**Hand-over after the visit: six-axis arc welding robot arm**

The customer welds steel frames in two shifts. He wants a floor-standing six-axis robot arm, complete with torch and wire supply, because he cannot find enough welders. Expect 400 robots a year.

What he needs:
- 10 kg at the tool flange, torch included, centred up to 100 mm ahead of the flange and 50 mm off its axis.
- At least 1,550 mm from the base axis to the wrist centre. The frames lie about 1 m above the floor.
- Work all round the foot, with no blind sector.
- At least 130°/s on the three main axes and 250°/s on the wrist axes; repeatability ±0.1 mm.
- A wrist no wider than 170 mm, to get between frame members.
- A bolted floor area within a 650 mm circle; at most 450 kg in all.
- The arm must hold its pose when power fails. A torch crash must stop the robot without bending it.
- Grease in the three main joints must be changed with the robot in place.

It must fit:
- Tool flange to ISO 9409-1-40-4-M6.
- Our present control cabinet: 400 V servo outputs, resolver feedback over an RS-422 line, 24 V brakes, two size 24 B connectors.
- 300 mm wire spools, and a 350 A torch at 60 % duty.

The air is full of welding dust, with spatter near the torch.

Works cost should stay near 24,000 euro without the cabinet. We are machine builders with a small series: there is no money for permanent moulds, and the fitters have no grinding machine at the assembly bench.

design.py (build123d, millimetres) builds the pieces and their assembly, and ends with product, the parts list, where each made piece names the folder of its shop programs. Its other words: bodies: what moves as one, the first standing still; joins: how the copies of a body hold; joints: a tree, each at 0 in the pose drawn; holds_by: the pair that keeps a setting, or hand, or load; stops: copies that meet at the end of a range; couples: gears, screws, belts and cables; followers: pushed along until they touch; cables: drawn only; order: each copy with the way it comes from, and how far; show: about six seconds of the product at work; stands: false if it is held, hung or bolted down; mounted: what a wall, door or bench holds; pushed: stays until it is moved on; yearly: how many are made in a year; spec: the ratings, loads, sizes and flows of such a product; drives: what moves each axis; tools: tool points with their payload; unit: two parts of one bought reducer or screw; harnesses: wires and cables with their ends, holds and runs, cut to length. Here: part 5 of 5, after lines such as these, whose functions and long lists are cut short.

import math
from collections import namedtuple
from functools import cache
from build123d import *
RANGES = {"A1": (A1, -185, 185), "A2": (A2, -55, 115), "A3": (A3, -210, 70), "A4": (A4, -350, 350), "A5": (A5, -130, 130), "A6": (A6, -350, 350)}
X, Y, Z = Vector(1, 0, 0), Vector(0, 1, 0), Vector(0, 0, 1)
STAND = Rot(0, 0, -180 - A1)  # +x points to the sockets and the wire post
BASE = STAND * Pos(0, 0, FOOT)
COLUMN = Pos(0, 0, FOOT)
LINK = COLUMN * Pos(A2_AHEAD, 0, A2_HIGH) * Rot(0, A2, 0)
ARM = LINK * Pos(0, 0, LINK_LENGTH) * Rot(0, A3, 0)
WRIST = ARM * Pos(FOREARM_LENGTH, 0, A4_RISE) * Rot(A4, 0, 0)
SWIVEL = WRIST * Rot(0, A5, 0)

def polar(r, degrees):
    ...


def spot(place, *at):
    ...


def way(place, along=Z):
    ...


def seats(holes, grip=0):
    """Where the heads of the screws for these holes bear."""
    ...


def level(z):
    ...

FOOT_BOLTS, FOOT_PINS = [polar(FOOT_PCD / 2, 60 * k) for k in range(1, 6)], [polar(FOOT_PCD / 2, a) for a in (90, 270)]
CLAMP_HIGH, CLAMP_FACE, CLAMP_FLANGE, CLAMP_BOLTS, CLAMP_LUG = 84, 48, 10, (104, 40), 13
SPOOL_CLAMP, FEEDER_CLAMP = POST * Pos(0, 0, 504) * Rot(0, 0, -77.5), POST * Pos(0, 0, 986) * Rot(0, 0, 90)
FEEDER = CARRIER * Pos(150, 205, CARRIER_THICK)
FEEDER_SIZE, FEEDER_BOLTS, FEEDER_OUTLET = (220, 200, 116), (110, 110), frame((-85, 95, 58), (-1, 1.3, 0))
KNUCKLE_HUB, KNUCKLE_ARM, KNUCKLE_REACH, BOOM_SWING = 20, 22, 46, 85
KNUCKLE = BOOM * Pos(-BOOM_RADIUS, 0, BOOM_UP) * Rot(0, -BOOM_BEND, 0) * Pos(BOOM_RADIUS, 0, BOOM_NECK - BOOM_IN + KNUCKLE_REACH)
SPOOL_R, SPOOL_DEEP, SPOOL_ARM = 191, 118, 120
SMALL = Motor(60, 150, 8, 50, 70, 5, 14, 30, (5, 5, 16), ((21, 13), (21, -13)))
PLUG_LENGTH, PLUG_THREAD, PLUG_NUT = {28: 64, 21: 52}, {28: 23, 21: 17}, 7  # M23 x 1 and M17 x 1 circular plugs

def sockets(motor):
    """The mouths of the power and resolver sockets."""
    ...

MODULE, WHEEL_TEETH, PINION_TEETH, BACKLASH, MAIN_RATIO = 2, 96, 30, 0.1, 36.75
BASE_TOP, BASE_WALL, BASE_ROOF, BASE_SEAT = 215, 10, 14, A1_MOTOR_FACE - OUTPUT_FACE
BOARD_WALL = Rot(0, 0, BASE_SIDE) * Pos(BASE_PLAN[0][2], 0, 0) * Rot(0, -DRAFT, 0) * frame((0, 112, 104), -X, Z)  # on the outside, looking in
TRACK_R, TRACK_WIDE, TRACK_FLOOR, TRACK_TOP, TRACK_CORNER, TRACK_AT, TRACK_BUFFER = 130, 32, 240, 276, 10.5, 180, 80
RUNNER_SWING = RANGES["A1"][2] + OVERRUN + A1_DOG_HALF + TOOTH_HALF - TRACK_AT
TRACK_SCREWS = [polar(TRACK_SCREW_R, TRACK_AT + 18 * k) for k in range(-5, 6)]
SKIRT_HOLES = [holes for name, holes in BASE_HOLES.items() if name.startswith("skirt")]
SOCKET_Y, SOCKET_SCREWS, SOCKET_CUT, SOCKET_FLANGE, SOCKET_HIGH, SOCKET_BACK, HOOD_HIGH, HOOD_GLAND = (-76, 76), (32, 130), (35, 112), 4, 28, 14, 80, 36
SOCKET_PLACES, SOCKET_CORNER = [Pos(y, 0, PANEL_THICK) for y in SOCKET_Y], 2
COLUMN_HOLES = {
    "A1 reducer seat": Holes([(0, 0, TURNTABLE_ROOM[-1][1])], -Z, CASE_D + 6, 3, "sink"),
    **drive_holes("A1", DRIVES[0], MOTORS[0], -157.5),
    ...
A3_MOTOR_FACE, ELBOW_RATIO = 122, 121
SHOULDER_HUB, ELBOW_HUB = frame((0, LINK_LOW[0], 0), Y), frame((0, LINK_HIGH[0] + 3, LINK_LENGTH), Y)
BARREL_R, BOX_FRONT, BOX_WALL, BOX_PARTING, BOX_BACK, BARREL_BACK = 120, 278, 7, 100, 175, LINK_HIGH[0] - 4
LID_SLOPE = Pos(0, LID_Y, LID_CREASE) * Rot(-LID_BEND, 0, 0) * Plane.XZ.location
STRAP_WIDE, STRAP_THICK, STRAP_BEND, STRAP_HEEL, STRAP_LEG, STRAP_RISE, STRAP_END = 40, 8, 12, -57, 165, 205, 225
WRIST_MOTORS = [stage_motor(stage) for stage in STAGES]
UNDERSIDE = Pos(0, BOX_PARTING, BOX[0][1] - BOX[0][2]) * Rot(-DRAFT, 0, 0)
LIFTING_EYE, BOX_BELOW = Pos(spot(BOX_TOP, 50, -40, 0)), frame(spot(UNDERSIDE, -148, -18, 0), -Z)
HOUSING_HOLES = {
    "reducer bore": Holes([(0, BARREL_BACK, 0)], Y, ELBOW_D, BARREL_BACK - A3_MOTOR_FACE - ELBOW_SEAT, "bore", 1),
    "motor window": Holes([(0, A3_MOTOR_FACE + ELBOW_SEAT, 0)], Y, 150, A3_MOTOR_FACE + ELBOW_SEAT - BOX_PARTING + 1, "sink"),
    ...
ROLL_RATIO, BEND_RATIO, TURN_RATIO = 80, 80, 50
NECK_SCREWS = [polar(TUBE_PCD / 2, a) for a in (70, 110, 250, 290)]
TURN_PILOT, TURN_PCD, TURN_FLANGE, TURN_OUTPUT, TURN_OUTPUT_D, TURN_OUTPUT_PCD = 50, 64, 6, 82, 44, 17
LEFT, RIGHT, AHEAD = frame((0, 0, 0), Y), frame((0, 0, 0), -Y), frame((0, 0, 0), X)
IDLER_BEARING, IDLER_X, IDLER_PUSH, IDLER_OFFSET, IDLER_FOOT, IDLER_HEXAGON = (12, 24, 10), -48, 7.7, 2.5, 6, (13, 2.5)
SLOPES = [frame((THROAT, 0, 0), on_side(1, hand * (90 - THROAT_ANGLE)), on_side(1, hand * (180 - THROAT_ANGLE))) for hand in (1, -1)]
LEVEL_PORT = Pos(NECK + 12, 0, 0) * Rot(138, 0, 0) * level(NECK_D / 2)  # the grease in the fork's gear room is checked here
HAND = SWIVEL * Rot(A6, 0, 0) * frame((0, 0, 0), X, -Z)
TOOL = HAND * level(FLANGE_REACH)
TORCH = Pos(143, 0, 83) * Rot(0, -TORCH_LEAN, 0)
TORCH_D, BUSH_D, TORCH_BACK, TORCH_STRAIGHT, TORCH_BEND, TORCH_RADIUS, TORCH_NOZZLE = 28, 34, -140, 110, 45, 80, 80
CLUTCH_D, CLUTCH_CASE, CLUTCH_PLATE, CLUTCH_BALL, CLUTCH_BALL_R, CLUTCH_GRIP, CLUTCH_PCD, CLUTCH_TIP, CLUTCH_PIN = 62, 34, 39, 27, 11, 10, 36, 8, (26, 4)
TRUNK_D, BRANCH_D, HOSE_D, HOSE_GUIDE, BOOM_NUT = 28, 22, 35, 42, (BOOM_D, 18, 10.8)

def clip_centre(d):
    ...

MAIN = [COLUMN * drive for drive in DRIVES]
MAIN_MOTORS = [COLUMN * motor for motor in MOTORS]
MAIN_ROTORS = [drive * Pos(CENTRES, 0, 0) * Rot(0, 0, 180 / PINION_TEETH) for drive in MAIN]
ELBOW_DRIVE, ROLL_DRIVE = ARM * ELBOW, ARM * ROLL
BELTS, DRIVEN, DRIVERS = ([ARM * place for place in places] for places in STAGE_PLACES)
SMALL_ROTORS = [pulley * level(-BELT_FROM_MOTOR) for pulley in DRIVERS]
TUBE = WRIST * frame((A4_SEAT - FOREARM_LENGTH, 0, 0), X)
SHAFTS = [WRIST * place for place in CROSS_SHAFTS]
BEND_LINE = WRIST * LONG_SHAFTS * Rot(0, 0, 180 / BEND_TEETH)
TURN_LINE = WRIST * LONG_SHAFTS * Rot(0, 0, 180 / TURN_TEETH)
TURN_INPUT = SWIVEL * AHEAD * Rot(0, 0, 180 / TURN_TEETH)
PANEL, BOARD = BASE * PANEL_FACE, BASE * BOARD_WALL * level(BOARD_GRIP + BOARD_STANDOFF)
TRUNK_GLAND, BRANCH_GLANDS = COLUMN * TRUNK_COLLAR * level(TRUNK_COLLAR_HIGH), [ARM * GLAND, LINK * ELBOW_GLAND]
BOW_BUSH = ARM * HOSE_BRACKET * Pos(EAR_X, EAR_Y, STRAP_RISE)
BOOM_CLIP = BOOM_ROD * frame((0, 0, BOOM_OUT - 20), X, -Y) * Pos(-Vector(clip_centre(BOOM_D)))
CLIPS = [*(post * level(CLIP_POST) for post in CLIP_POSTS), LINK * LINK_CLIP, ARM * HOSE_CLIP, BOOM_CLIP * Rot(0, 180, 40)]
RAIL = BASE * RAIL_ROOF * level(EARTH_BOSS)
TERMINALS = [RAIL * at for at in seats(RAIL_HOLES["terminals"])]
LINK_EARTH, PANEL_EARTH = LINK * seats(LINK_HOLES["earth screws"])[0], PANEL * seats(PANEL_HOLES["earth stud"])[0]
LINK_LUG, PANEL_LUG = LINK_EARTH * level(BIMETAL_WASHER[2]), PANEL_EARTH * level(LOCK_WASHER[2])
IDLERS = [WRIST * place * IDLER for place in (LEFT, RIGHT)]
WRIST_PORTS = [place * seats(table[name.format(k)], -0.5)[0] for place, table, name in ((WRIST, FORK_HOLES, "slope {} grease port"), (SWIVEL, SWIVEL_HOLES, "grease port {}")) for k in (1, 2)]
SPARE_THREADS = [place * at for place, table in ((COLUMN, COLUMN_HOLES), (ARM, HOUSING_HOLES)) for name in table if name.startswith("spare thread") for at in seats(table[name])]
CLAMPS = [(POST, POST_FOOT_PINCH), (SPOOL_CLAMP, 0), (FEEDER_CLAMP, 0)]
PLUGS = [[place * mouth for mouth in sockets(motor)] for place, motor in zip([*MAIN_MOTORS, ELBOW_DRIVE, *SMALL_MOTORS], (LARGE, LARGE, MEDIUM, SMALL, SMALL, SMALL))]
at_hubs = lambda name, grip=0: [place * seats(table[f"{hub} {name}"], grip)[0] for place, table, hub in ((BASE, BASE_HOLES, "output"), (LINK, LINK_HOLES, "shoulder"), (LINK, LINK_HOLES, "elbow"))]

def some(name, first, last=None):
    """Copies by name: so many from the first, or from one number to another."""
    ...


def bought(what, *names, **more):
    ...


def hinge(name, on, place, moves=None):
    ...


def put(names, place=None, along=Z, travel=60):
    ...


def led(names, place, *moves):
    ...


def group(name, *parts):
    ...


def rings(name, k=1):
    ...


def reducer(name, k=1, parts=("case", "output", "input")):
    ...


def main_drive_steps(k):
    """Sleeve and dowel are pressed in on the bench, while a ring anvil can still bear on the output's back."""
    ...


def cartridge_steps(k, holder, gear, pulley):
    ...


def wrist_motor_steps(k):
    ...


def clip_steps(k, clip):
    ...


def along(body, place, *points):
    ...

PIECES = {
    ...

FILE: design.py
    **bought("ISO7380 M5x8", "Blind screw", "Cap hub screw", finish="stainless steel"),
    **bought("ISO7380 M5x10", "Panel screw", "Cover screw", "Lid screw", finish="stainless steel"),
    **bought("ISO7380 M5x12", "Elbow cover screw", finish="stainless steel"),
    **bought("ISO7380 M8x16", "Pinion screw"),
    **bought("ISO4762 M3x8", "End screw"),
    **bought("ISO4762 M3x10", "Retainer screw", "Cartridge screw", "Bend case screw"),
    **bought("ISO4762 M3x12", "Turn case screw", "Hub clamp screw"),
    **bought("ISO4762 M3x16", "Cap screw"),
    **bought("ISO4762 M3x14", "Standoff screw", finish="stainless steel"),
    **bought("ISO4762 M3x50", "Zero block screw"),
    **bought("ISO4762 M4x8", "Socket screw"),
    **bought("ISO4762 M4x16", "Roll pulley screw", "Flange screw"),
    **bought("ISO4762 M4x25", "Trunnion screw"),
    **bought("ISO4762 M5x10", "Terminal screw"),
    **bought("ISO4762 M5x12", "Bend output screw", "Elbow gland screw"),
    **bought("ISO4762 M5x16", "Trunk gland screw"),
    **bought("ISO4762 M5x20", "Bracket screw", "Wrist motor screw", "Gland screw", "Collar screw"),
    **bought("ISO4762 M5x25", "Roll case screw", "Roll output screw"),
    **bought("ISO4762 M5x40", "Holder screw"),
    **bought("ISO4762 M6x12", "Clip screw", "Earth screw"),
    **bought("ISO4762 M6x16", "Wheel screw", "Rail screw"),
    **bought("ISO4762 M6x20", "Hub screw", "Track screw", "Buffer screw", "Clutch screw", "Earth stud", "Hose bracket screw"),
    **bought("ISO4762 M6x25", "Neck screw"),
    **bought("ISO4762 M6x40", "Input gear screw", "Torch screw"),
    **bought("ISO4762 M6x80", "Clip post screw"),
    **bought("ISO4762 M8x20", "Clamp screw", "Feeder screw", "Elbow motor screw"),
    **bought("ISO4762 M8x25", "Pinch screw", "Motor screw"),
    **bought("ISO4762 M8x30", "Gauge screw"),
    **bought("ISO4762 M8x65", "Elbow case screw"),
    **bought("ISO4762 M10x30", "Post foot screw"),
    **bought("ISO4762 M10x35", "Case screw"),
    **bought("ISO4762 M12x35", "Output screw"),
}

CROSS_WHEELS = [("Bend cross gear-1", "Flanged pulley-1"), ("Turn gear-1", "Flanged pulley-2"), ("Turn gear-2", "Plain pulley-1")]
BODIES = {
    "base": ["Base-1"],
    "runner": ["Stop runner-1"],
    "boom": ["Knuckle arm-1", "Hose boom-1", "Boom nut-3", "Boom clip-1", "Hose guide-1", "Clip screw-3", "Clip nut-1"],
    "column": [
        "Column-1", "Eye bolt-1", "Cable guide-1", "Clip post-3", "Trunk clip-3", "Clip post screw-3", *some("Case screw", 24), *some("Motor screw", 8), *some("Guide screw", 3), "Blind screw-1",
        "Trunk collar-1", "Trunk gland-1", *some("Collar screw", 2), *some("Trunk gland screw", 2),
        *(copy for name in ("Main seal", "Main reducer case", "Main O-ring", "Motor O-ring", "Main motor", "Grease nipple", "Shoulder buffer", "Buffer screw", "Large plug", "Small plug") for copy in some(name, 2)),
    ],
    "link arm": [
        "Link arm-1", "Shoulder cover-1", "Elbow cover-1", "Elbow end cover-1", "Cable gland-2", "Main reducer output-2", "Centre sleeve-2", "Elbow reducer output-1", "Branch clip-2", "Clip screw-1",
        "Sleeve O-ring-2", "Elbow dog-1", "Bimetal washer-1", "Earth lock washer-3", "Earth screw-1", *some("Output washer", 9, 22), *some("Output screw", 9, 22), *some("Cover screw", 6),
        *some("Output dowel", 2, 3), *some("Port O-ring", 2, 3), *some("Outlet plug", 2, 3), *some("Elbow cover screw", 8), *some("Elbow gland screw", 2),
    ],
    "forearm": [
        "Forearm housing-1", "Motor adapter-1", "Elbow seal-1", "Elbow reducer case-1", "Elbow O-ring-1", "Elbow motor-1", "Lid-1", "Elbow grommet-1", "Cable gland-1", "Roll reducer case-1",
        "Roll belt-1", "Bend belt-1", "Turn belt-1", "Clip post-4", "Branch clip-1", "Clip post screw-4", "Hose clip-1", "Clip screw-2", *some("Elbow case screw", 12), *some("Elbow motor screw", 4),
        *some("Lid screw", 10), *some("Blanking plug", 2), *some("Elbow buffer", 2), *some("Buffer screw", 3, 4), *some("Small plug", 3, 4), *some("Motor bracket", 3), *some("Bracket screw", 6),
        *some("Wrist motor", 3), *some("Wrist motor screw", 12), *some("Roll case screw", 12), *some("Nut plate", 3), *some("Gland screw", 2), *some("Blind screw", 2, 4), "Grease nipple-3", "Lid gasket-1", "Lifting eye-1",
        "Hose bracket-1", *some("Hose bracket screw", 2), "Bow bush-1", "Bush circlip-1",
    ],
    "wrist": [
        "Roll reducer output-1", "Tube hub-1", "Forearm tube-1", "Wrist fork-1", "Neck bearing outer-1", "Bearing retainer-1", "Bend reducer case-1", "Swivel bearing outer-1",
        *some("Hub screw", 6), *some("Roll output screw", 12), *some("Neck screw", 4), *some("Retainer screw", 4), *some("Bearing cartridge", 2), *some("Cartridge screw", 8),
        *some("Small bearing outer", 4), *some("Wrist belt", 2), *some("Wrist cap", 2), *some("Cap screw", 12), *some("Bend case screw", 8),
        *some("Idler bush", 2), *some("Idler bearing inner", 2), *some("Idler screw", 2), *some("Wrist buffer", 2), *some("Wrist plug", 2), *some("Tube dowel", 2), "Level plug-1", *some("Cap hub screw", 2),
    ],
    "swivel": [
        "Swivel housing-1", "Bend reducer output-1", "Swivel bearing inner-1", "Trunnion-1", "Turn reducer case-1", "Zero block-1",
        *some("Small bearing outer", 5, 6), *some("Bend output screw", 5), *some("Trunnion screw", 5), *some("Turn case screw", 6), *some("Zero block screw", 2), *some("Wrist plug", 3, 4),
    ],
    "flange": ["Tool flange-1", "Turn reducer output-1", "Flange dowel-1", "Clutch case-1", *some("Drive dowel", 2), *some("Flange screw", 6), *some("Clutch screw", 4)],
    "torch": ["Clutch plate-1", "Torch holder-1", "Torch pin-1", "Torch screw-1", "Insulating bush-1", "Torch body-1", "Torch neck-1", *some("Holder screw", 4)],
    **{f"A{k} input": [f"Main reducer input-{k}", f"Centre wheel-{k}", *some("Wheel screw", 6 * k - 5, 6 * k)] for k in (1, 2)},
    **{f"A{k} rotor": [f"{name}-{k}" for name in ("Main rotor", "Main key", "Pinion", "Pinion washer", "Pinion screw")] for k in (1, 2)},
    "A3 rotor": ["Elbow rotor-1", "Elbow key-1", "Elbow reducer input-1", "Bonded washer-1", "Input gear screw-1"],
    **{f"A{k + 3} rotor": [f"{name}-{k}" for name in ("Wrist rotor", "Wrist key", "Motor pulley", "Set screw")] for k in (1, 2, 3)},
    "A4 input": ["Roll reducer input-1", "Roll pulley-1", "Rear bearing outer-1", *some("Roll pulley screw", 6)],
    "A5 shaft": [
        "Bend shaft-1", "Bend pulley-1", "Bend shaft gear-1", "Bend key-1", "Set screw-4", "Rear bearing inner-1", "Neck bearing inner-1", "Small bearing outer-7", *some("Needle bearing", 2), *some("Hub clamp screw", 2),
        "Bend shim-1", *some("Shaft circlip", 3),
    ],
    "A6 shaft": ["Turn shaft-1", "Turn pulley-1", "Turn shaft gear-1", "Gear pin-5", "Turn key-1", "End washer-1", "End screw-1", "Small bearing inner-7", "Turn shim-1"],
    **{
        name: [*wheels, *(f"{part}-{k}" for part in ("Cross shaft", "Pulley pin", "Gear pin")), *some("Small bearing inner", 2 * k - 1, 2 * k)]
        for k, (name, wheels) in enumerate(zip(("A5 cross shaft", "A6 cross shaft", "A6 centre shaft"), CROSS_WHEELS), 1)
    },
    **{f"A{k + 4} idler": [f"Idler bearing outer-{k}"] for k in (1, 2)},
    "A5 input": ["Bend reducer input-1", "Plain pulley-2", "Pulley pin-4"],
    "A6 input": ["Turn reducer input-1", "Turn gear-3", "Gear pin-4"],
}

# The robot is built and wired on a stand that leaves the base open from below
ROBOT = [
    put("Column-1"), *main_drive_steps(1), *main_drive_steps(2),
    put("Eye bolt-1", COLUMN, COLUMN_HOLES["eye thread"].out, 300), put(some("Shoulder buffer", 2), COLUMN, Y), put(some("Buffer screw", 2), COLUMN, Y),
    put("Cable guide-1", COLUMN, -Y, 260), put(some("Guide screw", 3), COLUMN, -Y, 260), *(led(copies, COLUMN, Z * 32, Y * -260) for copies in ("Trunk collar-1", some("Collar screw", 2))),
    group(
        "base",
        put("Base-1"), put(["Stop runner-1", *some("Track buffer", 2)], BASE), put("Track cover-1", BASE), put(some("Track screw", len(TRACK_SCREWS)), BASE), put(["Port O-ring-1", *some("Gauge dowel", 2)], BASE),
        put("Skirt-1", BASE, Z, 100), *(put(f"Skirt screw-{k + 1}", BASE, holes.out, 100) for k, holes in enumerate(SKIRT_HOLES)),
        *(put(copies, RAIL, Z, 220) for copies in ("Earth rail-1", some("Earth lock washer", 2), some("Rail screw", 2))),
        group("board", put("Resolver board-1"), put(some("Standoff", 6), BOARD, -Z), put(some("Board screw", 6), BOARD)),
        led("@board", BASE, way(BOARD_WALL) * 40, Z * -220), put(some("Contact washer", 6), BOARD, -Z, 120), put(some("Standoff screw", 6), BOARD, -Z, 120),
    ),
    put("@base", BASE, -Z, 80), *(put(copies, BASE, -Z, 320) for copies in (some("Output washer", 8), some("Output screw", 8))),
    led("Gauge bracket-1", BASE, Z * 12, X * 120), put(some("Gauge screw", 2), BASE), put("Gauge cartridge-1", BASE, X),
    group("link arm", put("Link arm-1"), put(["Elbow dog-1", *some("Port O-ring", 2, 3)], LINK, -Y, 100)),
    put("@link arm", LINK, Y, 80), *(put(some(f"Output {part}", 9, 16), LINK, Y, 160) for part in ("washer", "screw")),
    group(
        "forearm",
        put("Forearm housing-1"), put("Motor adapter-1", ARM, Y, 100), put("Elbow seal-1", ARM, Y, 100),
        group("A3 reducer", put(reducer("Elbow", 1, ("output", "case"))), put("Output dowel-3", ARM, Y), put("Elbow O-ring-1", ARM, -Y)),
        put("@A3 reducer", ARM, Y, 100), put(some("Elbow case screw", 12), ARM, Y, 100), put(some("Elbow buffer", 2), ARM, Y), put(some("Buffer screw", 3, 4), ARM, Y),
        put(some("Blanking plug", 2), ARM * UNDERSIDE, -Z), put("Lifting eye-1", ARM * LIFTING_EYE),
        group("A3 motor", put(["Elbow motor-1", "Elbow rotor-1"]), put("Elbow key-1", ELBOW_DRIVE, X, 100), put("Elbow reducer input-1", ELBOW_DRIVE), put("Bonded washer-1", ELBOW_DRIVE), put("Input gear screw-1", ELBOW_DRIVE)),
        put("Grease nipple-3", ARM, -Y, 220), put("@A3 motor", ARM, -Y, 300), put(some("Elbow motor screw", 4), ARM, -Y, 260),
        group("A4 reducer", put(reducer("Roll")), put("Roll pulley-1", ARM, -X), put("Rear bearing outer-1", ARM, -X), put(some("Roll pulley screw", 6), ARM, -X)),
        put("@A4 reducer", ARM, X, 100), put(some("Roll case screw", 12), ARM, X),
        group("tube", put("Forearm tube-1"), put("Tube dowel-1", ARM, -X), put("Tube dowel-2", ARM, X), put("Tube hub-1", ARM, -X), put(some("Hub screw", 6), ARM, -X)),
        put("@tube", ARM, X), put(some("Roll output screw", 12), ARM, X, 380),
    ),
    put("@forearm", ARM, -Y, 80), *(put(some(f"Output {part}", 17, 22), LINK, Y, 140) for part in ("washer", "screw")),
    *(put(f"Outlet plug-{k}", place) for k, place in enumerate(at_hubs("grease outlet"), 1)), *(put(f"Blind screw-{k}", place) for k, place in enumerate(SPARE_THREADS, 1)),
    *wrist_motor_steps(1), *wrist_motor_steps(2), *wrist_motor_steps(3),
    group(
        "wrist",
        put("Wrist fork-1"), put("Level plug-1", WRIST * LEVEL_PORT), *(put([f"Wrist buffer-{k}", f"Wrist plug-{k}"], WRIST * slope) for k, slope in enumerate(SLOPES, 1)),
        group("swivel", put("Swivel housing-1"), *(put(f"Wrist plug-{k}", port) for k, port in enumerate(WRIST_PORTS[2:], 3))), put("@swivel", SWIVEL, X, 120),
        group("A5 reducer", put(reducer("Bend")), put("Plain pulley-2", WRIST, Y), put("Pulley pin-4", WRIST, X)),
        put("@A5 reducer", WRIST, Y), put(some("Bend case screw", 8), WRIST, Y), put(some("Bend output screw", 5), WRIST, -Y, 100), put(rings("Swivel"), WRIST, -Y),
        cartridge_steps(3, "Trunnion-1", *CROSS_WHEELS[2]), put("@cartridge 3", WRIST, -Y), put(some("Trunnion screw", 5), WRIST, -Y),
        group("A6 reducer", put(reducer("Turn", 1, ("output", "case", "input"))), put(some("Drive dowel", 2), HAND), put("Turn gear-3", TURN_INPUT, -Z), put("Gear pin-4", TURN_INPUT, X)),
        put("@A6 reducer", SWIVEL, X), put(some("Turn case screw", 6), SWIVEL, X), put("Zero block-1", SWIVEL, X), put(some("Zero block screw", 2), SWIVEL, X),
        group("tool flange", put("Tool flange-1"), put("Flange dowel-1", HAND)), put("@tool flange", HAND), put(some("Flange screw", 6), HAND),
        group(
            "long shafts",
            put("Bend shaft-1"), put("Needle bearing-1", ARM, X), put("Needle bearing-2", ARM, -X, 120), put("Shaft circlip-3", ARM, -X), put("Rear bearing inner-1", ARM, -X),
            put("Shaft circlip-2", ARM, X), put(rings("Neck"), ARM, X), put("Shaft circlip-1", ARM, X), put("Bend shim-1", ARM, X),
            put("Bend key-1", BEND_LINE, X), put("Bend shaft gear-1", ARM, X), put("Set screw-4", BEND_LINE, X),
            group("core shaft", put("Turn shaft-1"), put("Turn shaft gear-1", ARM, X), put("Gear pin-5", TURN_LINE, X)),
            put("@core shaft", ARM, X, 540),
        ),
        put("@long shafts", ARM, -X), put("Bearing retainer-1", ARM, -X, 500), put(some("Retainer screw", 4), ARM, -X),
        cartridge_steps(1, "Bearing cartridge-1", *CROSS_WHEELS[0]), put("@cartridge 1", WRIST, Y), put(some("Cartridge screw", 4), WRIST, Y),
        cartridge_steps(2, "Bearing cartridge-2", *CROSS_WHEELS[1]), put("@cartridge 2", WRIST, -Y), put(some("Cartridge screw", 5, 8), WRIST, -Y),
        {"put": some("Wrist belt", 2), "in_place": "wound"},  # endless belts, hooked on the flanged pulley and slid onto the plain one
        *(group(f"roller {k}", put(f"Idler bush-{k}"), put(rings("Idler", k), idler, -Z)) for k, idler in enumerate(IDLERS, 1)),
        *(put(copy, idler) for k, idler in enumerate(IDLERS, 1) for copy in (f"@roller {k}", f"Idler screw-{k}")),
        put("Wrist cap-1", WRIST, Y), put(some("Cap screw", 6), WRIST, Y), put("Wrist cap-2", WRIST, -Y), put(some("Cap screw", 7, 12), WRIST, -Y),  # on a film of liquid gasket
        put("Cap hub screw-1", WRIST, Y), put("Cap hub screw-2", WRIST, -Y),
    ),
    put("@wrist", ARM, X, 500), *(led(f"Neck screw-{k + 1}", TUBE, Z * 45, Y * 2 * y) for k, (_, y) in enumerate(NECK_SCREWS)),
    led("Turn shim-1", ARM, X * -42, Y * -120),
    group("A5 pulley", put("Bend pulley-1"), put(rings("Small", 7), ARM, X)), led("@A5 pulley", ARM, X * -42, Y * -120), put(some("Hub clamp screw", 2), ARM, -Y, 120),
    led("Turn key-1", TURN_LINE, X * 3, Z * 42, X * -120), *(led(copy, ARM, X * -42, Y * -120) for copy in ("Turn pulley-1", "End washer-1", "End screw-1")),
    {"put": ["Roll belt-1", "Bend belt-1", "Turn belt-1"], "in_place": "wound"},  # endless belts: each is hooked on with its motor slid in, and the motor's screws are then tightened from behind
    *(led([f"Large plug-{k + 1}", f"Small plug-{k + 1}"], MAIN_MOTORS[k], Z * 12, X * 32, Z * -200) for k in (0, 1)), put(some("Small plug", 3, 4), ELBOW_DRIVE, Z, 30),
    group("hose bracket", put("Hose bracket-1"), put("Bow bush-1", BOW_BUSH, -Z), put("Bush circlip-1", BOW_BUSH)), put("@hose bracket", ARM, Y, 100), put(some("Hose bracket screw", 2), ARM, Y, 100),
    put("Bimetal washer-1", LINK, Y, 100),
    # Here the finished harness is drawn in, through the bow's bush too; clips, glands and grommet then close round it, Cable gland-2 with A3 at the middle of its range
    *clip_steps(1, "Trunk clip-1"), *clip_steps(2, "Trunk clip-2"), *clip_steps(3, "Trunk clip-3"), *clip_steps(4, "Branch clip-1"), put("Branch clip-2", LINK, Y, 100), put("Clip screw-1", LINK, Y, 100),
    *(led(copies, COLUMN, Z * 42, Y * -260) for copies in ("Trunk gland-1", some("Trunk gland screw", 2))),
    put("Cable gland-1", ARM, Y, 100), put(some("Gland screw", 2), ARM, Y, 100), put("Elbow grommet-1", ARM, -Z, 40),
    *(put(some(f"Terminal {part}", len(TERMINALS)), RAIL, Z, 220) for part in ("washer", "screw")), *(put(copy, LINK_EARTH, Z, 220) for copy in ("Earth lock washer-3", "Earth screw-1")),
    put("Shoulder cover-1", LINK, Y), put(some("Cover screw", 6), LINK, Y),
    led("Elbow cover-1", LINK, Z * -40, Y * 60), put("Elbow end cover-1", LINK, Z, 140), put(some("Elbow cover screw", 8), LINK, Y), put("Cable gland-2", LINK, Y), put(some("Elbow gland screw", 2), LINK, Y),
    group(
        "socket panel", put("Socket panel-1"), put(some("Panel socket", 2), PANEL), put(some("Socket screw", 8), PANEL),
        put("Earth lock washer-4", PANEL, -Z), put("Earth stud-1", PANEL, -Z), put("Earth nut-1", PANEL),
    ),
    put("@socket panel", PANEL), put(some("Panel screw", 8), PANEL),
    put("Lid gasket-1", ARM, -Y), put("Lid-1", ARM, -Y), put(some("Lid screw", 7), ARM, -Y), put(some("Lid screw", 8, 10), ARM * LID_SLOPE),
]
ORDER = [
    put("Floor plate-1"), put("Pedestal tube-1", BASE), put("Deck-1", BASE), put(some("Deck web", 2), BASE, X, 520), put(["Foot dowel-1", "Diamond pin-1"], BASE),
    group("robot", *ROBOT), put("@robot", BASE), *(led(f"Foot {part}-{k + 1}", BASE, Z * 50, Vector(at)) for k, at in enumerate(FOOT_BOLTS) for part in ("washer", "bolt")), put(some("Cable hood", 2), PANEL),
    put(["Clutch case-1", "Clutch plate-1"], TOOL), put(some("Clutch screw", 4), TOOL, Z, 70),
    group("holder", put("Torch holder-1"), put("Torch pin-1", TOOL * TORCH, -Z)), put("@holder", TOOL), put(some("Holder screw", 4), TOOL),
    put(["Torch body-1", "Insulating bush-1"], TOOL * TORCH, -Z, 80), put("Torch screw-1", TOOL, Y), put("Torch neck-1", TOOL * TORCH, Z, 30),
    put("Hose clip-1", ARM, Y, 100), put("Clip screw-2", ARM, Y, 100),
    put("Post foot-1", BASE), put(some("Post foot screw", 4), BASE, Z, 150), put("Post-1", BASE, Z, 150), put(some("Post clamp", 2), BASE, Z, 800), put("Post cap-1", BASE),
    *(put(some("Pinch screw", 2 * k + 1, 2 * k + 2), place, Y) for k, (place, _) in enumerate(CLAMPS)),
    put("Spool case-1", SPOOL_CLAMP, X), put(some("Clamp screw", 4), SPOOL_CLAMP, -X, 120), put("Feeder carrier-1", FEEDER_CLAMP, X), put(some("Clamp screw", 5, 8), FEEDER_CLAMP, -X, 120),
    put("Wire feeder-1", FEEDER), put(some("Feeder screw", 4), FEEDER, -Z),
    group("boom post", put("Boom post-1"), put("Boom nut-1", BASE, -Z), put("Boom nut-2", KNUCKLE)), put("@boom post", BASE), put(["Knuckle case-1", "Knuckle arm-1"], KNUCKLE),
    group("boom", put("Hose boom-1"), put("Boom nut-3", KNUCKLE, -Z)), put("@boom", KNUCKLE),
    put("Boom clip-1", BOOM_CLIP, -Y, 100), put("Hose guide-1", CLIPS[6]), put("Clip screw-3", CLIPS[6]), put("Clip nut-1", BOOM_CLIP),
]

DATA_NETS = ["+24V", "GND", "TX_P", "TX_N", "RX_P", "RX_N", "SCREEN"]


def resolver_nets(axis):
    return ["EXC_P", "EXC_N", f"SIN{axis}", "MID", f"COS{axis}", "MID", f"TEMP{axis}", "GND", "SCREEN"]


def motor_end(k, socket):
    """The power (0) or resolver (1) plug of a motor."""
    mouth, motor = PLUGS[k][socket], (*some("Main motor", 2), "Elbow motor-1", *some("Wrist motor", 3))[k]
    large = k < 2 and not socket
    end = {"on": motor, "by": "M23 8" if large else "M17 12" if socket else "M17 8", "at": mouth.position, "out": way(mouth), "row": way(mouth, X), "keyed": "coded insert and a marked cable"}
    if k < 3:
        plug = f"Large plug-{k + 1}" if large else f"Small plug-{k + 1 + (k == 2 and socket)}"
        end.update(drawn=plug, at=spot(mouth, 0, 0, PLUG_LENGTH[28 if large else 21] - PLUG_NUT))
    return end


MOTOR_LOADS = ((1, 5.6, 0.9), (1, 5.6, 0.9), (0.5, 2.7, 0.7), *[(0.5, 1.4, 0.3)] * 3)  # mm2, amps of the motor and of its brake
MOTOR_CABLE_D = {1: 8.8, 0.5: 7.2}  # by mm2; the drain wire lies in a gap between the six cores


def motor_cores(k):
    """Net, number at the jacket's end, pin at the motor, colour, amps. The last is the screen's drain wire."""
    axis, (_, amps, brake) = k + 1, MOTOR_LOADS[k]
    power = ((f"U{axis}", "brown", amps), (f"V{axis}", "black", amps), (f"PE{axis}", "green-yellow", 0), (f"BRAKE{axis}_P", "red", brake), (f"BRAKE{axis}_N", "white", brake), (f"W{axis}", "grey", amps))
    cores = [[net, str(6 * k + pin), str(pin), colour, load] for pin, (net, colour, load) in enumerate(power, 1)]
    return [*cores, [f"SCREEN{axis}", f"S{axis}", "shell", "black", 0]]


def motor_tails(k):
    """From the jacket's end the cores go on to the socket, and the drain wire to the rail."""
    cores = motor_cores(k)
    ends = [*(f"motors.{number}" for _, number, *_ in cores[:-1]), f"screen {k + 1}.1"]
    return [[net, f"jackets.{number}", end, f"{MOTOR_LOADS[k][0]} mm2 {colour} flex", load] for (net, number, _, colour, load), end in zip(cores, ends)]


def axis_cables(k):
    axis = k + 1
    signal = zip(resolver_nets(axis), ("white", "brown", "green", "yellow", "grey", "pink", "blue", "red", "black"))
    return [
        {"kind": f"6x{MOTOR_LOADS[k][0]} screened torsion-rated robot cable 600 V", "d": MOTOR_CABLE_D[MOTOR_LOADS[k][0]], "from": "jackets", "to": f"M{axis}", "cores": motor_cores(k)},
        {"kind": "8x0.14 screened torsion-rated robot cable", "from": f"J{axis}", "to": f"R{axis}", "cores": [[net, str(pin), str(pin), colour, 0.04] for pin, (net, colour) in enumerate(signal, 1)]},
    ]


def clipped(copy, k, d):
    return {"by": copy, "at": spot(CLIPS[k], *clip_centre(d)), "along": way(CLIPS[k], Y), "after": copy}


def glanded(copy, place):
    return {"by": copy, "at": spot(place, 0, 0, 12), "along": way(place), "after": copy}


def via(place, *points):
    return [spot(place, *at) for at in points]


def panel_end(k):
    back = PANEL * SOCKET_PLACES[k] * level(-SOCKET_BACK)
    return {"on": "Socket panel-1", "drawn": f"Panel socket-{k + 1}", "by": "heavy-duty 46", "amps": 16, "at": back.position, "out": -way(back), "row": way(back, Y), "keyed": "coding pins", "fitted_in_place": True}


def earth_end(lug, screw, d, out):
    return {"on": screw, "by": f"ring M{d}", "at": lug.position, "out": out, "row": way(lug), "after": screw}


def rail_end(k):
    return earth_end(TERMINALS[k], f"Terminal screw-{k + 1}", 5, way(BASE, X))


ARM_HARNESS = {
    "name": "Arm",
    "after": "Bimetal washer-1",
    "ends": {
        "motors": panel_end(0),
        "jackets": {"by": "strip", "at": spot(BASE, 150, -55, 115), "along": way(BASE, Vector(polar(1, -48)))},
        **{name: rail_end(k) for k, name in enumerate(("earth", *(f"screen {axis}" for axis in range(1, 7)), "link feed"))},
        "link earth": earth_end(LINK_LUG, "Earth screw-1", 6, way(LINK, -Z)),
        **{f"J{k}": {"board": "Resolver board-1", "ref": f"J{k}", "keyed": "marked with its axis"} for k in range(1, 7)},
        **{f"{kind}{k + 1}": motor_end(k, socket) for k in range(6) for socket, kind in enumerate("MR")},
    },
    "holds": {
        **{name: clipped(f"Trunk clip-{k + 1}", k, TRUNK_D) for k, name in enumerate(("fan", "base", "column"))},
        "box": clipped("Branch clip-1", 3, BRANCH_D), "link": clipped("Branch clip-2", 4, BRANCH_D),
        "turntable": glanded("Trunk gland-1", TRUNK_GLAND), "gland": glanded("Cable gland-1", BRANCH_GLANDS[0]), "outlet": glanded("Cable gland-2", BRANCH_GLANDS[1]),
        "elbow": {"by": "Elbow grommet-1", "at": spot(ARM * seats(HOUSING_HOLES["elbow cable hole"])[0], 0, 0, -BOX_WALL / 2), "along": way(ARM * UNDERSIDE), "after": "Elbow grommet-1"},
    },
    "runs": [
        ["motors", 88, "jackets", 92, "fan"], *([f"J{k}", 175 if k < 4 else 165, "fan"] for k in range(1, 7)), {"via": ["fan", 160, "base"], "cover": "ties"},
        ["motors", 170, "earth"], ["link feed", 110, "fan"], *(["jackets", 110, f"screen {axis}"] for axis in range(1, 7)),
        # A1: a loop in the base, then up the axis; it is clipped untwisted at the middle of the travel
        {"via": ["base", 940, *via(BASE, (-90, 95, 85), (-135, 10, 50), (-80, -55, 60), (-14, -24, 135), (0, 0, 230)), "turntable"], "cover": "sleeve"},
        {"via": ["turntable", 215, *via(COLUMN, (22, -14, 500)), "column"], "cover": "sleeve"},
        *(["column", length, *via(COLUMN, (118, -55, 648), (100, -100, 645), (60, -108, 585), (35, -95, 495), (-15, -68, z + 8), (-65, -58, z), (x, -50, 480)), end] for end, length, x, z in (("M1", 580, -141, 422), ("R1", 540, -101, 436))),
        ["column", 400, *via(COLUMN, (102, -42, 650), (98, -44, 700), (128, -22, 738), (175, 8, 735), (205, 16, 690), (200, -6, 645)), "M2"],
        ["column", 255, *via(COLUMN, (106, -28, 632), (118, -8, 656), (146, 4, 660), (172, -2, 642), (180, -18, 615)), "R2"],
        # A2: through the guide and along the axis, then up the link arm
        ["column", 910, *via(COLUMN, (135, -38, 660), (195, -35, 688), (248, -20, 684), (300, 50, 675), (300, 160, 675)), *via(LINK, (0, 228, 55), (0, 225, 200), (0, 240, 330)), "link"],
        ["link", 205, *via(LINK, (-14, 232, 540)), "link earth"],
        # A3: out through a gland on the axis, and in a bow to the gland of the forearm; it is clamped untwisted at the middle of the travel.
        # The bow has no ties and lies loose in its bush, so its whole length takes the twist
        {"via": ["link", 265, *via(LINK, (0, 243, 560), (0, 258, 632)), "outlet"], "cover": "ties"},
        {"via": ["outlet", 830, *via(ARM, (28, 425, 17), (160, 500, 107), (298, 435, 202)), spot(BOW_BUSH, 0, 0, STRAP_THICK / 2), *via(ARM, (275, 230, 165)), "gland"], "cover": "braid"},
        {"via": ["gland", 325, *via(ARM, (235, 50, 120), (160, 10, 118)), "box"], "cover": "ties"},
        ["box", 200, *via(ARM, (-50, 20, 122), (-105, 52, 95)), "elbow"],
        *(["elbow", length, *via(ARM, at), end] for end, length, at in (("M3", 116, (-90, 71, 7)), ("R3", 96, (-91, 66, 19)))),
        *(
            ["box", (435, 340, 350)[k], *via(ARM, (-70, 0, 122), (-135, (at.Y + 8) / 2, (at.Z + 122) / 2), (-85, at.Y, at.Z)), f"{kind}{k + 4}"]
            for k, motor in enumerate(WRIST_MOTORS) for kind, at in zip("MR", ((motor * mouth).position for mouth in sockets(SMALL)))
        ),
    ],
    "wires": [
        ["PE", "motors.PE", "earth.1", "2.5 mm2 green-yellow"], ["PE", "link feed.1", "link earth.1", "2.5 mm2 green-yellow flex"],
        *(wire for k in range(6) for wire in motor_tails(k)),
    ],
    "cables": [cable for k in range(6) for cable in axis_cables(k)],
}
PANEL_STRAP = {
    "name": "Panel strap",
    "after": "Bimetal washer-1",
    "ends": {"base": rail_end(8), "panel": earth_end(PANEL_LUG, "Earth stud-1", 6, Z)},
    "runs": [["base", 190, *via(BASE, (170, -5, 180), (200, -25, 155)), "panel"]],
    "wires": [["PE", "base.1", "panel.1", "2.5 mm2 green-yellow flex"]],
}
CLUTCH_LEAD = {  # it goes on through two cores of the torch hose and the feeder's cable to the cabinet's stop circuit
    "name": "Clutch lead",
    "ends": {
        "switch": {"on": "Clutch case-1", "by": "lead", "at": spot(TOOL, CLUTCH_D / 2, 0, CLUTCH_CASE / 2), "out": way(TOOL, X)},
        "torch": {"on": "Torch body-1", "by": "M8 3", "at": spot(TOOL * TORCH, -21, 0, -65), "out": way(TOOL * TORCH, -X)},
    },
    "runs": [["switch", 100, "torch"]],
    "cables": [{"kind": "2x0.14 robot cable", "from": "switch", "to": "torch", "amps": 0.02}],
}
DATA_LEAD = {
    "name": "Data",
    "after": "Bimetal washer-1",
    "ends": {"data": panel_end(1), "J7": {"board": "Resolver board-1", "ref": "J7"}},
    "runs": [["data", 240, *via(BASE, (170, 50, 85), (165, -20, 78)), "J7"]],
    "cables": [{"kind": "6x0.25 screened cable", "from": "data", "to": "J7", "cores": [
        [net, str(pin), str(pin), colour, 0.2] for pin, (net, colour) in enumerate(zip(DATA_NETS, ("white", "brown", "green", "yellow", "grey", "pink", "black")), 1)
    ]}],
}


def cabinet_cable(k, name, kind, d, amps):
    """A ready-made cable from a hood to the floor; it goes on to the cabinet."""
    gland, y = PANEL * SOCKET_PLACES[k] * level(SOCKET_HIGH + HOOD_HIGH + HOOD_GLAND), 2.2 * SOCKET_Y[k]
    return {
        "name": name,
        "ends": {
            "hood": {"on": f"Panel socket-{k + 1}", "drawn": f"Cable hood-{k + 1}", "by": "heavy-duty 46", "amps": 16, "at": gland.position, "out": way(gland), "keyed": "coding pins"},
            "cabinet": {"by": "open", "at": spot(STAND, 900, y, d), "out": way(STAND, -X)},
        },
        "runs": [["hood", 1120, *via(STAND, (520, 0.75 * y, 780), (610, y, 650), (650, y, 250), (730, y, 70)), "cabinet"]],
        "cables": [{"kind": kind, "d": d, "from": "hood", "to": "cabinet", "amps": amps}],
    }


FEEDER_SUPPLY = {  # from the welding set: 350 A at a duty of 60 in 100, shielding gas, and the feed motor's 42 V
    "name": "Feeder supply",
    "ends": {
        "feeder": {"on": "Wire feeder-1", "by": "lead", "at": spot(FEEDER, FEEDER_SIZE[0] / 2, -40, FEEDER_SIZE[2] / 2), "out": way(FEEDER, X)},
        "welding set": {"by": "open", "at": spot(STAND, 1250, -10, 30), "out": way(STAND, -X)},
    },
    "runs": [{"via": ["feeder", 2080, *via(STAND, (980, -10, 1800), (1030, -10, 1650), (1030, -10, 900), (1040, -10, 250), (1100, -10, 90)), "welding set"], "cover": "sleeve"}],
    "cables": [{"kind": kind, "d": d, "from": "feeder", "to": "welding set"} for kind, d in (("1x70 welding cable", 16), ("PU hose 6x4", 6), ("12x1 cable", 11))],
}

product = {
    "name": "Six-axis arc welding robot, 10 kg, on a pedestal",
    "yearly": 400,
    "pieces": PIECES,
    "bodies": BODIES,
    "joins": [
        # MAG fillet welds
        ["Pedestal tube-1", "Floor plate-1", "weld"], ["Pedestal tube-1", "Deck-1", "weld"],
        *([web, other, "weld"] for web in some("Deck web", 2) for other in ("Pedestal tube-1", "Deck-1")),
        ["Foot dowel-1", "Deck-1", "press"], ["Diamond pin-1", "Deck-1", "press"], ["Boom clip-1", "Hose boom-1", "clamp"],
        *([clamp, "Post-1", "clamp"] for clamp in ("Post foot-1", *some("Post clamp", 2))),
        # The cap's ribs, the seals' rubber jackets and the spring pins are some tenths larger when free, and are drawn as fitted
        ["Post cap-1", "Post-1", "press"], *([seal, "Column-1", "press"] for seal in some("Main seal", 2)), ["Elbow seal-1", "Motor adapter-1", "press"],
        *([rod, "Base-1", "glue"] for rod in some("Track buffer", 2)),  # polyurethane adhesive
        *([pin, shaft, "press"] for pin, shaft in zip(some("Gear pin", 5), (*some("Cross shaft", 3), "Turn reducer input-1", "Turn shaft-1"))),
        *([pin, shaft, "press"] for pin, shaft in zip(some("Pulley pin", 4), (*some("Cross shaft", 3), "Bend reducer input-1"))),
        ["Flange dowel-1", "Tool flange-1", "press"],
        *([clip, "Bend shaft-1", "snap"] for clip in some("Shaft circlip", 3)), ["Bush circlip-1", "Bow bush-1", "snap"],
        # Retaining compound
        *([f"Small bearing inner-{k + 1}", (*some("Cross shaft", 3), "Turn shaft-1")[k // 2], "glue"] for k in range(7)),
        *([f"Small bearing outer-{k + 1}", (*some("Bearing cartridge", 2), "Trunnion-1", "Bend pulley-1")[k // 2], "glue"] for k in range(7)),
        *([f"{name} bearing inner-1", "Bend shaft-1", "glue"] for name in ("Neck", "Rear")), ["Rear bearing outer-1", "Roll pulley-1", "glue"], ["Swivel bearing inner-1", "Trunnion-1", "glue"],
        *([f"Idler bearing inner-{k}", f"Idler bush-{k}", "glue"] for k in (1, 2)),
        # Seats with interference
        *([needle, "Bend shaft-1", "press"] for needle in some("Needle bearing", 2)), ["Swivel bearing outer-1", "Wrist fork-1", "press"],
        *([f"{part}-{k}", f"Main reducer output-{k}", "press"] for part in ("Centre sleeve", "Output dowel") for k in (1, 2)), ["Output dowel-3", "Elbow reducer output-1", "press"],
        *([dowel, "Turn reducer output-1", "press"] for dowel in some("Drive dowel", 2)), ["Elbow dog-1", "Link arm-1", "press"], ["Torch pin-1", "Torch holder-1", "press"],
        *([dowel, "Base-1", "press"] for dowel in some("Gauge dowel", 2)), *([dowel, "Forearm tube-1", "press"] for dowel in some("Tube dowel", 2)),
        ["Torch holder-1", "Insulating bush-1", "clamp"],
    ],

    "joints": [
        hinge("A1", "base", COLUMN * level(BASE_SEAT), "column"), hinge("A2", "column", LINK * SHOULDER_HUB, "link arm"), hinge("A3", "link arm", LINK * ELBOW_HUB, "forearm"),
        hinge("A4", "forearm", ROLL_DRIVE, "wrist"), hinge("A5", "wrist", WRIST * LEFT, "swivel"), hinge("A6", "swivel", HAND * level(TURN_OUTPUT), "flange"),
        *(hinge(f"A{k + 1} {part}", "column", places[k]) for k in (0, 1) for part, places in (("input", MAIN), ("rotor", MAIN_ROTORS))),
        hinge("A3 rotor", "forearm", ELBOW_DRIVE), hinge("A4 input", "forearm", DRIVEN[0]),
        *(hinge(f"A{k + 4} rotor", "forearm", rotor) for k, rotor in enumerate(SMALL_ROTORS)),
        hinge("A5 input", "wrist", WRIST * LEFT), hinge("A5 cross shaft", "wrist", SHAFTS[0]), hinge("A5 shaft", "wrist", BEND_LINE),
        hinge("A6 input", "swivel", TURN_INPUT), hinge("A6 centre shaft", "swivel", SHAFTS[2]), hinge("A6 cross shaft", "wrist", SHAFTS[1]), hinge("A6 shaft", "wrist", TURN_LINE),
        *(hinge(f"A{k} idler", "wrist", idler * level(IDLER_FOOT)) for k, idler in enumerate(IDLERS, 5)),
        {**hinge("runner", "base", BASE * level(TRACK_FLOOR)), "range": [-RUNNER_SWING, RUNNER_SWING]},
        {**hinge("boom", "base", KNUCKLE * RIGHT), "range": [0, BOOM_SWING], "holds_by": ["Knuckle case-1", "Knuckle arm-1"]},
        {
            **hinge("clutch", "flange", TOOL * level(CLUTCH_BALL), "torch"), "type": "ball", "holds_by": ["Clutch case-1", "Clutch plate-1"],
            "range": dict.fromkeys(("tilt", "lean", "turn"), [-CLUTCH_TIP, CLUTCH_TIP]),
        },
    ],
    "followers": [{"joint": "runner", "between": ["Stop runner-1", "Column-1"], "pushed": True}],
    "stops": [{"joint": "runner", "at": at, "between": ["Stop runner-1", rod]} for at, rod in zip((-RUNNER_SWING, RUNNER_SWING), some("Track buffer", 2))],
    # The long shafts' pulleys also turn with A4, and the A6 centre shaft with A5; the controller adds these shares, which are left out here
    "couples": [
        *({"follows": f"A{k} input", "drive": f"A{k}", "ratio": MAIN_RATIO, "between": reducer("Main", k, ("input", "output")), "unit": True} for k in (1, 2)),
        *({"follows": f"A{k} rotor", "drive": f"A{k} input", "ratio": -WHEEL_TEETH / PINION_TEETH, "between": [f"Pinion-{k}", f"Centre wheel-{k}"]} for k in (1, 2)),
        *(
            {"follows": follower, "drive": follower[:2], "ratio": ratio, "between": reducer(name, 1, ("input", "output")), "unit": True}
            for follower, name, ratio in (("A3 rotor", "Elbow", -ELBOW_RATIO), ("A4 input", "Roll", -ROLL_RATIO), ("A5 input", "Bend", -BEND_RATIO), ("A6 input", "Turn", -TURN_RATIO))
        ),
        {"follows": "A4 rotor", "drive": "A4 input", "between": ["Motor pulley-1", "Roll pulley-1"], "belt": "Roll belt-1"},
        {"follows": "A5 cross shaft", "drive": "A5 input", "between": ["Flanged pulley-1", "Plain pulley-2"], "belt": "Wrist belt-1"},
        {"follows": "A5 shaft", "drive": "A5 cross shaft", "ratio": -1, "between": ["Bend shaft gear-1", "Bend cross gear-1"]},
        {"follows": "A5 rotor", "drive": "A5 shaft", "between": ["Motor pulley-2", "Bend pulley-1"], "belt": "Bend belt-1"},
        {"follows": "A6 centre shaft", "drive": "A6 input", "ratio": -1, "between": ["Turn gear-2", "Turn gear-3"]},
        {"follows": "A6 cross shaft", "drive": "A6 centre shaft", "between": ["Flanged pulley-2", "Plain pulley-1"], "belt": "Wrist belt-2"},
        {"follows": "A6 shaft", "drive": "A6 cross shaft", "ratio": -1, "between": ["Turn shaft gear-1", "Turn gear-1"]},
        {"follows": "A6 rotor", "drive": "A6 shaft", "between": ["Motor pulley-3", "Turn pulley-1"], "belt": "Turn belt-1"},
    ],
    # Each rating is the lesser of motor x ratio x 0.8 and the reducer's own; that of A4 is what its belt bears
    "drives": [
        {"joint": "A1", "by": ["Main motor-1", "Main rotor-1"], "rated": 750, "peak": 2250, "speed": 152, "brake": True},
        {"joint": "A2", "by": ["Main motor-2", "Main rotor-2"], "rated": 750, "peak": 2250, "speed": 152, "brake": True},
        {"joint": "A3", "by": ["Elbow motor-1", "Elbow rotor-1"], "rated": 335, "peak": 960, "speed": 152, "brake": True},
        {"joint": "A4", "by": ["Wrist motor-1", "Wrist rotor-1"], "rated": 63, "peak": 137, "speed": 284, "brake": True},
        {"joint": "A5", "by": ["Wrist motor-2", "Wrist rotor-2"], "rated": 34, "peak": 74, "speed": 357, "brake": True, "with": "A4"},
        {"joint": "A6", "by": ["Wrist motor-3", "Wrist rotor-3"], "rated": 16, "peak": 34, "speed": 660, "brake": True, "with": "A5"},  # and with A4
    ],
    "tools": [{"on": "Tool flange-1", "at": TOOL.position, "payload_kg": 10}],
    # Supply, from the cabinet: six servo amplifiers, 400 V three-phase, A1 and A2 5.6 A (17 at peak), A3 2.7 A (8), A4 to A6 1.4 A (4.2),
    #   and six brake outputs, 24 V 0.9 A at most, come in at Panel socket-1; the cabinet's stop button cuts both, and the brakes fall in.
    # The cabinet holds the mains fuses. Earth comes in on the socket's own contact, which makes first, and goes by one wire to the rail in the base;
    #   link arm and socket panel have their wires from that rail, and column and forearm are earthed through their motors.
    # 24 V 0.2 A, backed by the cabinet's battery, and the RS-422 line come in at Panel socket-2; the resolver board fuses them and makes 12 V, 5 V and 3.3 V.
    # Motor and brake of each axis: a screened 6-core cable from six pins of Panel socket-1; the motor plug's shell takes its screen, and in the base its drain wire goes to the rail.
    # Resolver and winding sensor of each axis: a screened 4-pair cable from J1 to J6 of the resolver board; SCREEN is its drain wire, which the board's screws earth.
    # The collision clutch's switch opens the cabinet's stop circuit.
    "harnesses": [
        ARM_HARNESS, PANEL_STRAP, DATA_LEAD, CLUTCH_LEAD, FEEDER_SUPPLY,
        cabinet_cable(0, "Motor cable", "37x1.5 screened cable 600 V", 22, 5.6), cabinet_cable(1, "Data cable", "6x0.5 screened cable", 12, 0.2),
    ],
    "cables": [
        # Torch hose: the liner that the wire is pushed through, with gas and welding current. It slides in the guide on the sprung boom:
        # 2800 lie between feeder and forearm clip, and the furthest reach ahead takes 2430. It stays outside the link arm's plane.
        # The front bow of 1100 follows A4 and A6 through 180 to each side between them; the controller keeps to that while a torch is fitted
        {"d": HOSE_D, "finish": "black rubber", "through": [
            *along("base", FEEDER * FEEDER_OUTLET, ((0, 0, 30), Z)),
            *along("boom", CLIPS[6], (clip_centre(HOSE_GUIDE), -Y)),
            *along("base", STAND, ((190, 280, 2600), (-0.55, 0.65, 0.5)), ((-290, 820, 2845), (-0.75, 0.4, -0.5))),
            *along("forearm", ARM, ((60, 690, 870), (0.3, 0.05, -0.95)), ((185, 420, 430), (0.7, -0.4, -0.55))),
            *along("forearm", CLIPS[5], (clip_centre(HOSE_D), Y)),
            *along("forearm", ARM, ((680, 510, 545), (0.85, -0.1, 0.55)), ((825, 405, 595), (0.4, -0.9, -0.15))),
            *along("torch", TOOL * TORCH, ((0, 0, TORCH_BACK), Z)),
        ]},
        # liner from the spool to the feeder
        {"d": 10, "finish": "black plastic", "through": [*along("base", SPOOL_CLAMP, ((CLAMP_FACE + SPOOL_ARM + 48, *polar(SPOOL_R, 30)), (0, 0.5, 1))), *along("base", FEEDER, ((60, -100, 58), Y))]},
    ],
    "order": ORDER,
    "show": [
        {"move": dict(zip(RANGES, angles)), "seconds": seconds, "steady": welding}
        for angles, seconds, welding in (
            ((20, 43, -30, 39, -36, 14), 1.2, False), ((17, 58, -32, 42, -39, -1), 0.6, False),
            ((-7, 44, -10, 57, -48, -20), 1, True), ((-26, 37, -5, 89, -69, -51), 1, True), ((-21, 55, -35, 38, -67, 0), 0.8, True), ((-17, 86, -89, 3, -35, 31), 0.8, True),
            ((0, 0, 0, 0, 0, 0), 1.4, False),
        )
    ],
    "stands": False,
    "mounted": ["Floor plate-1"],
    "spec": {"grams": 362000, "volts": 400, "mates": [["Tool flange-1", "PCD 40"]]},
}
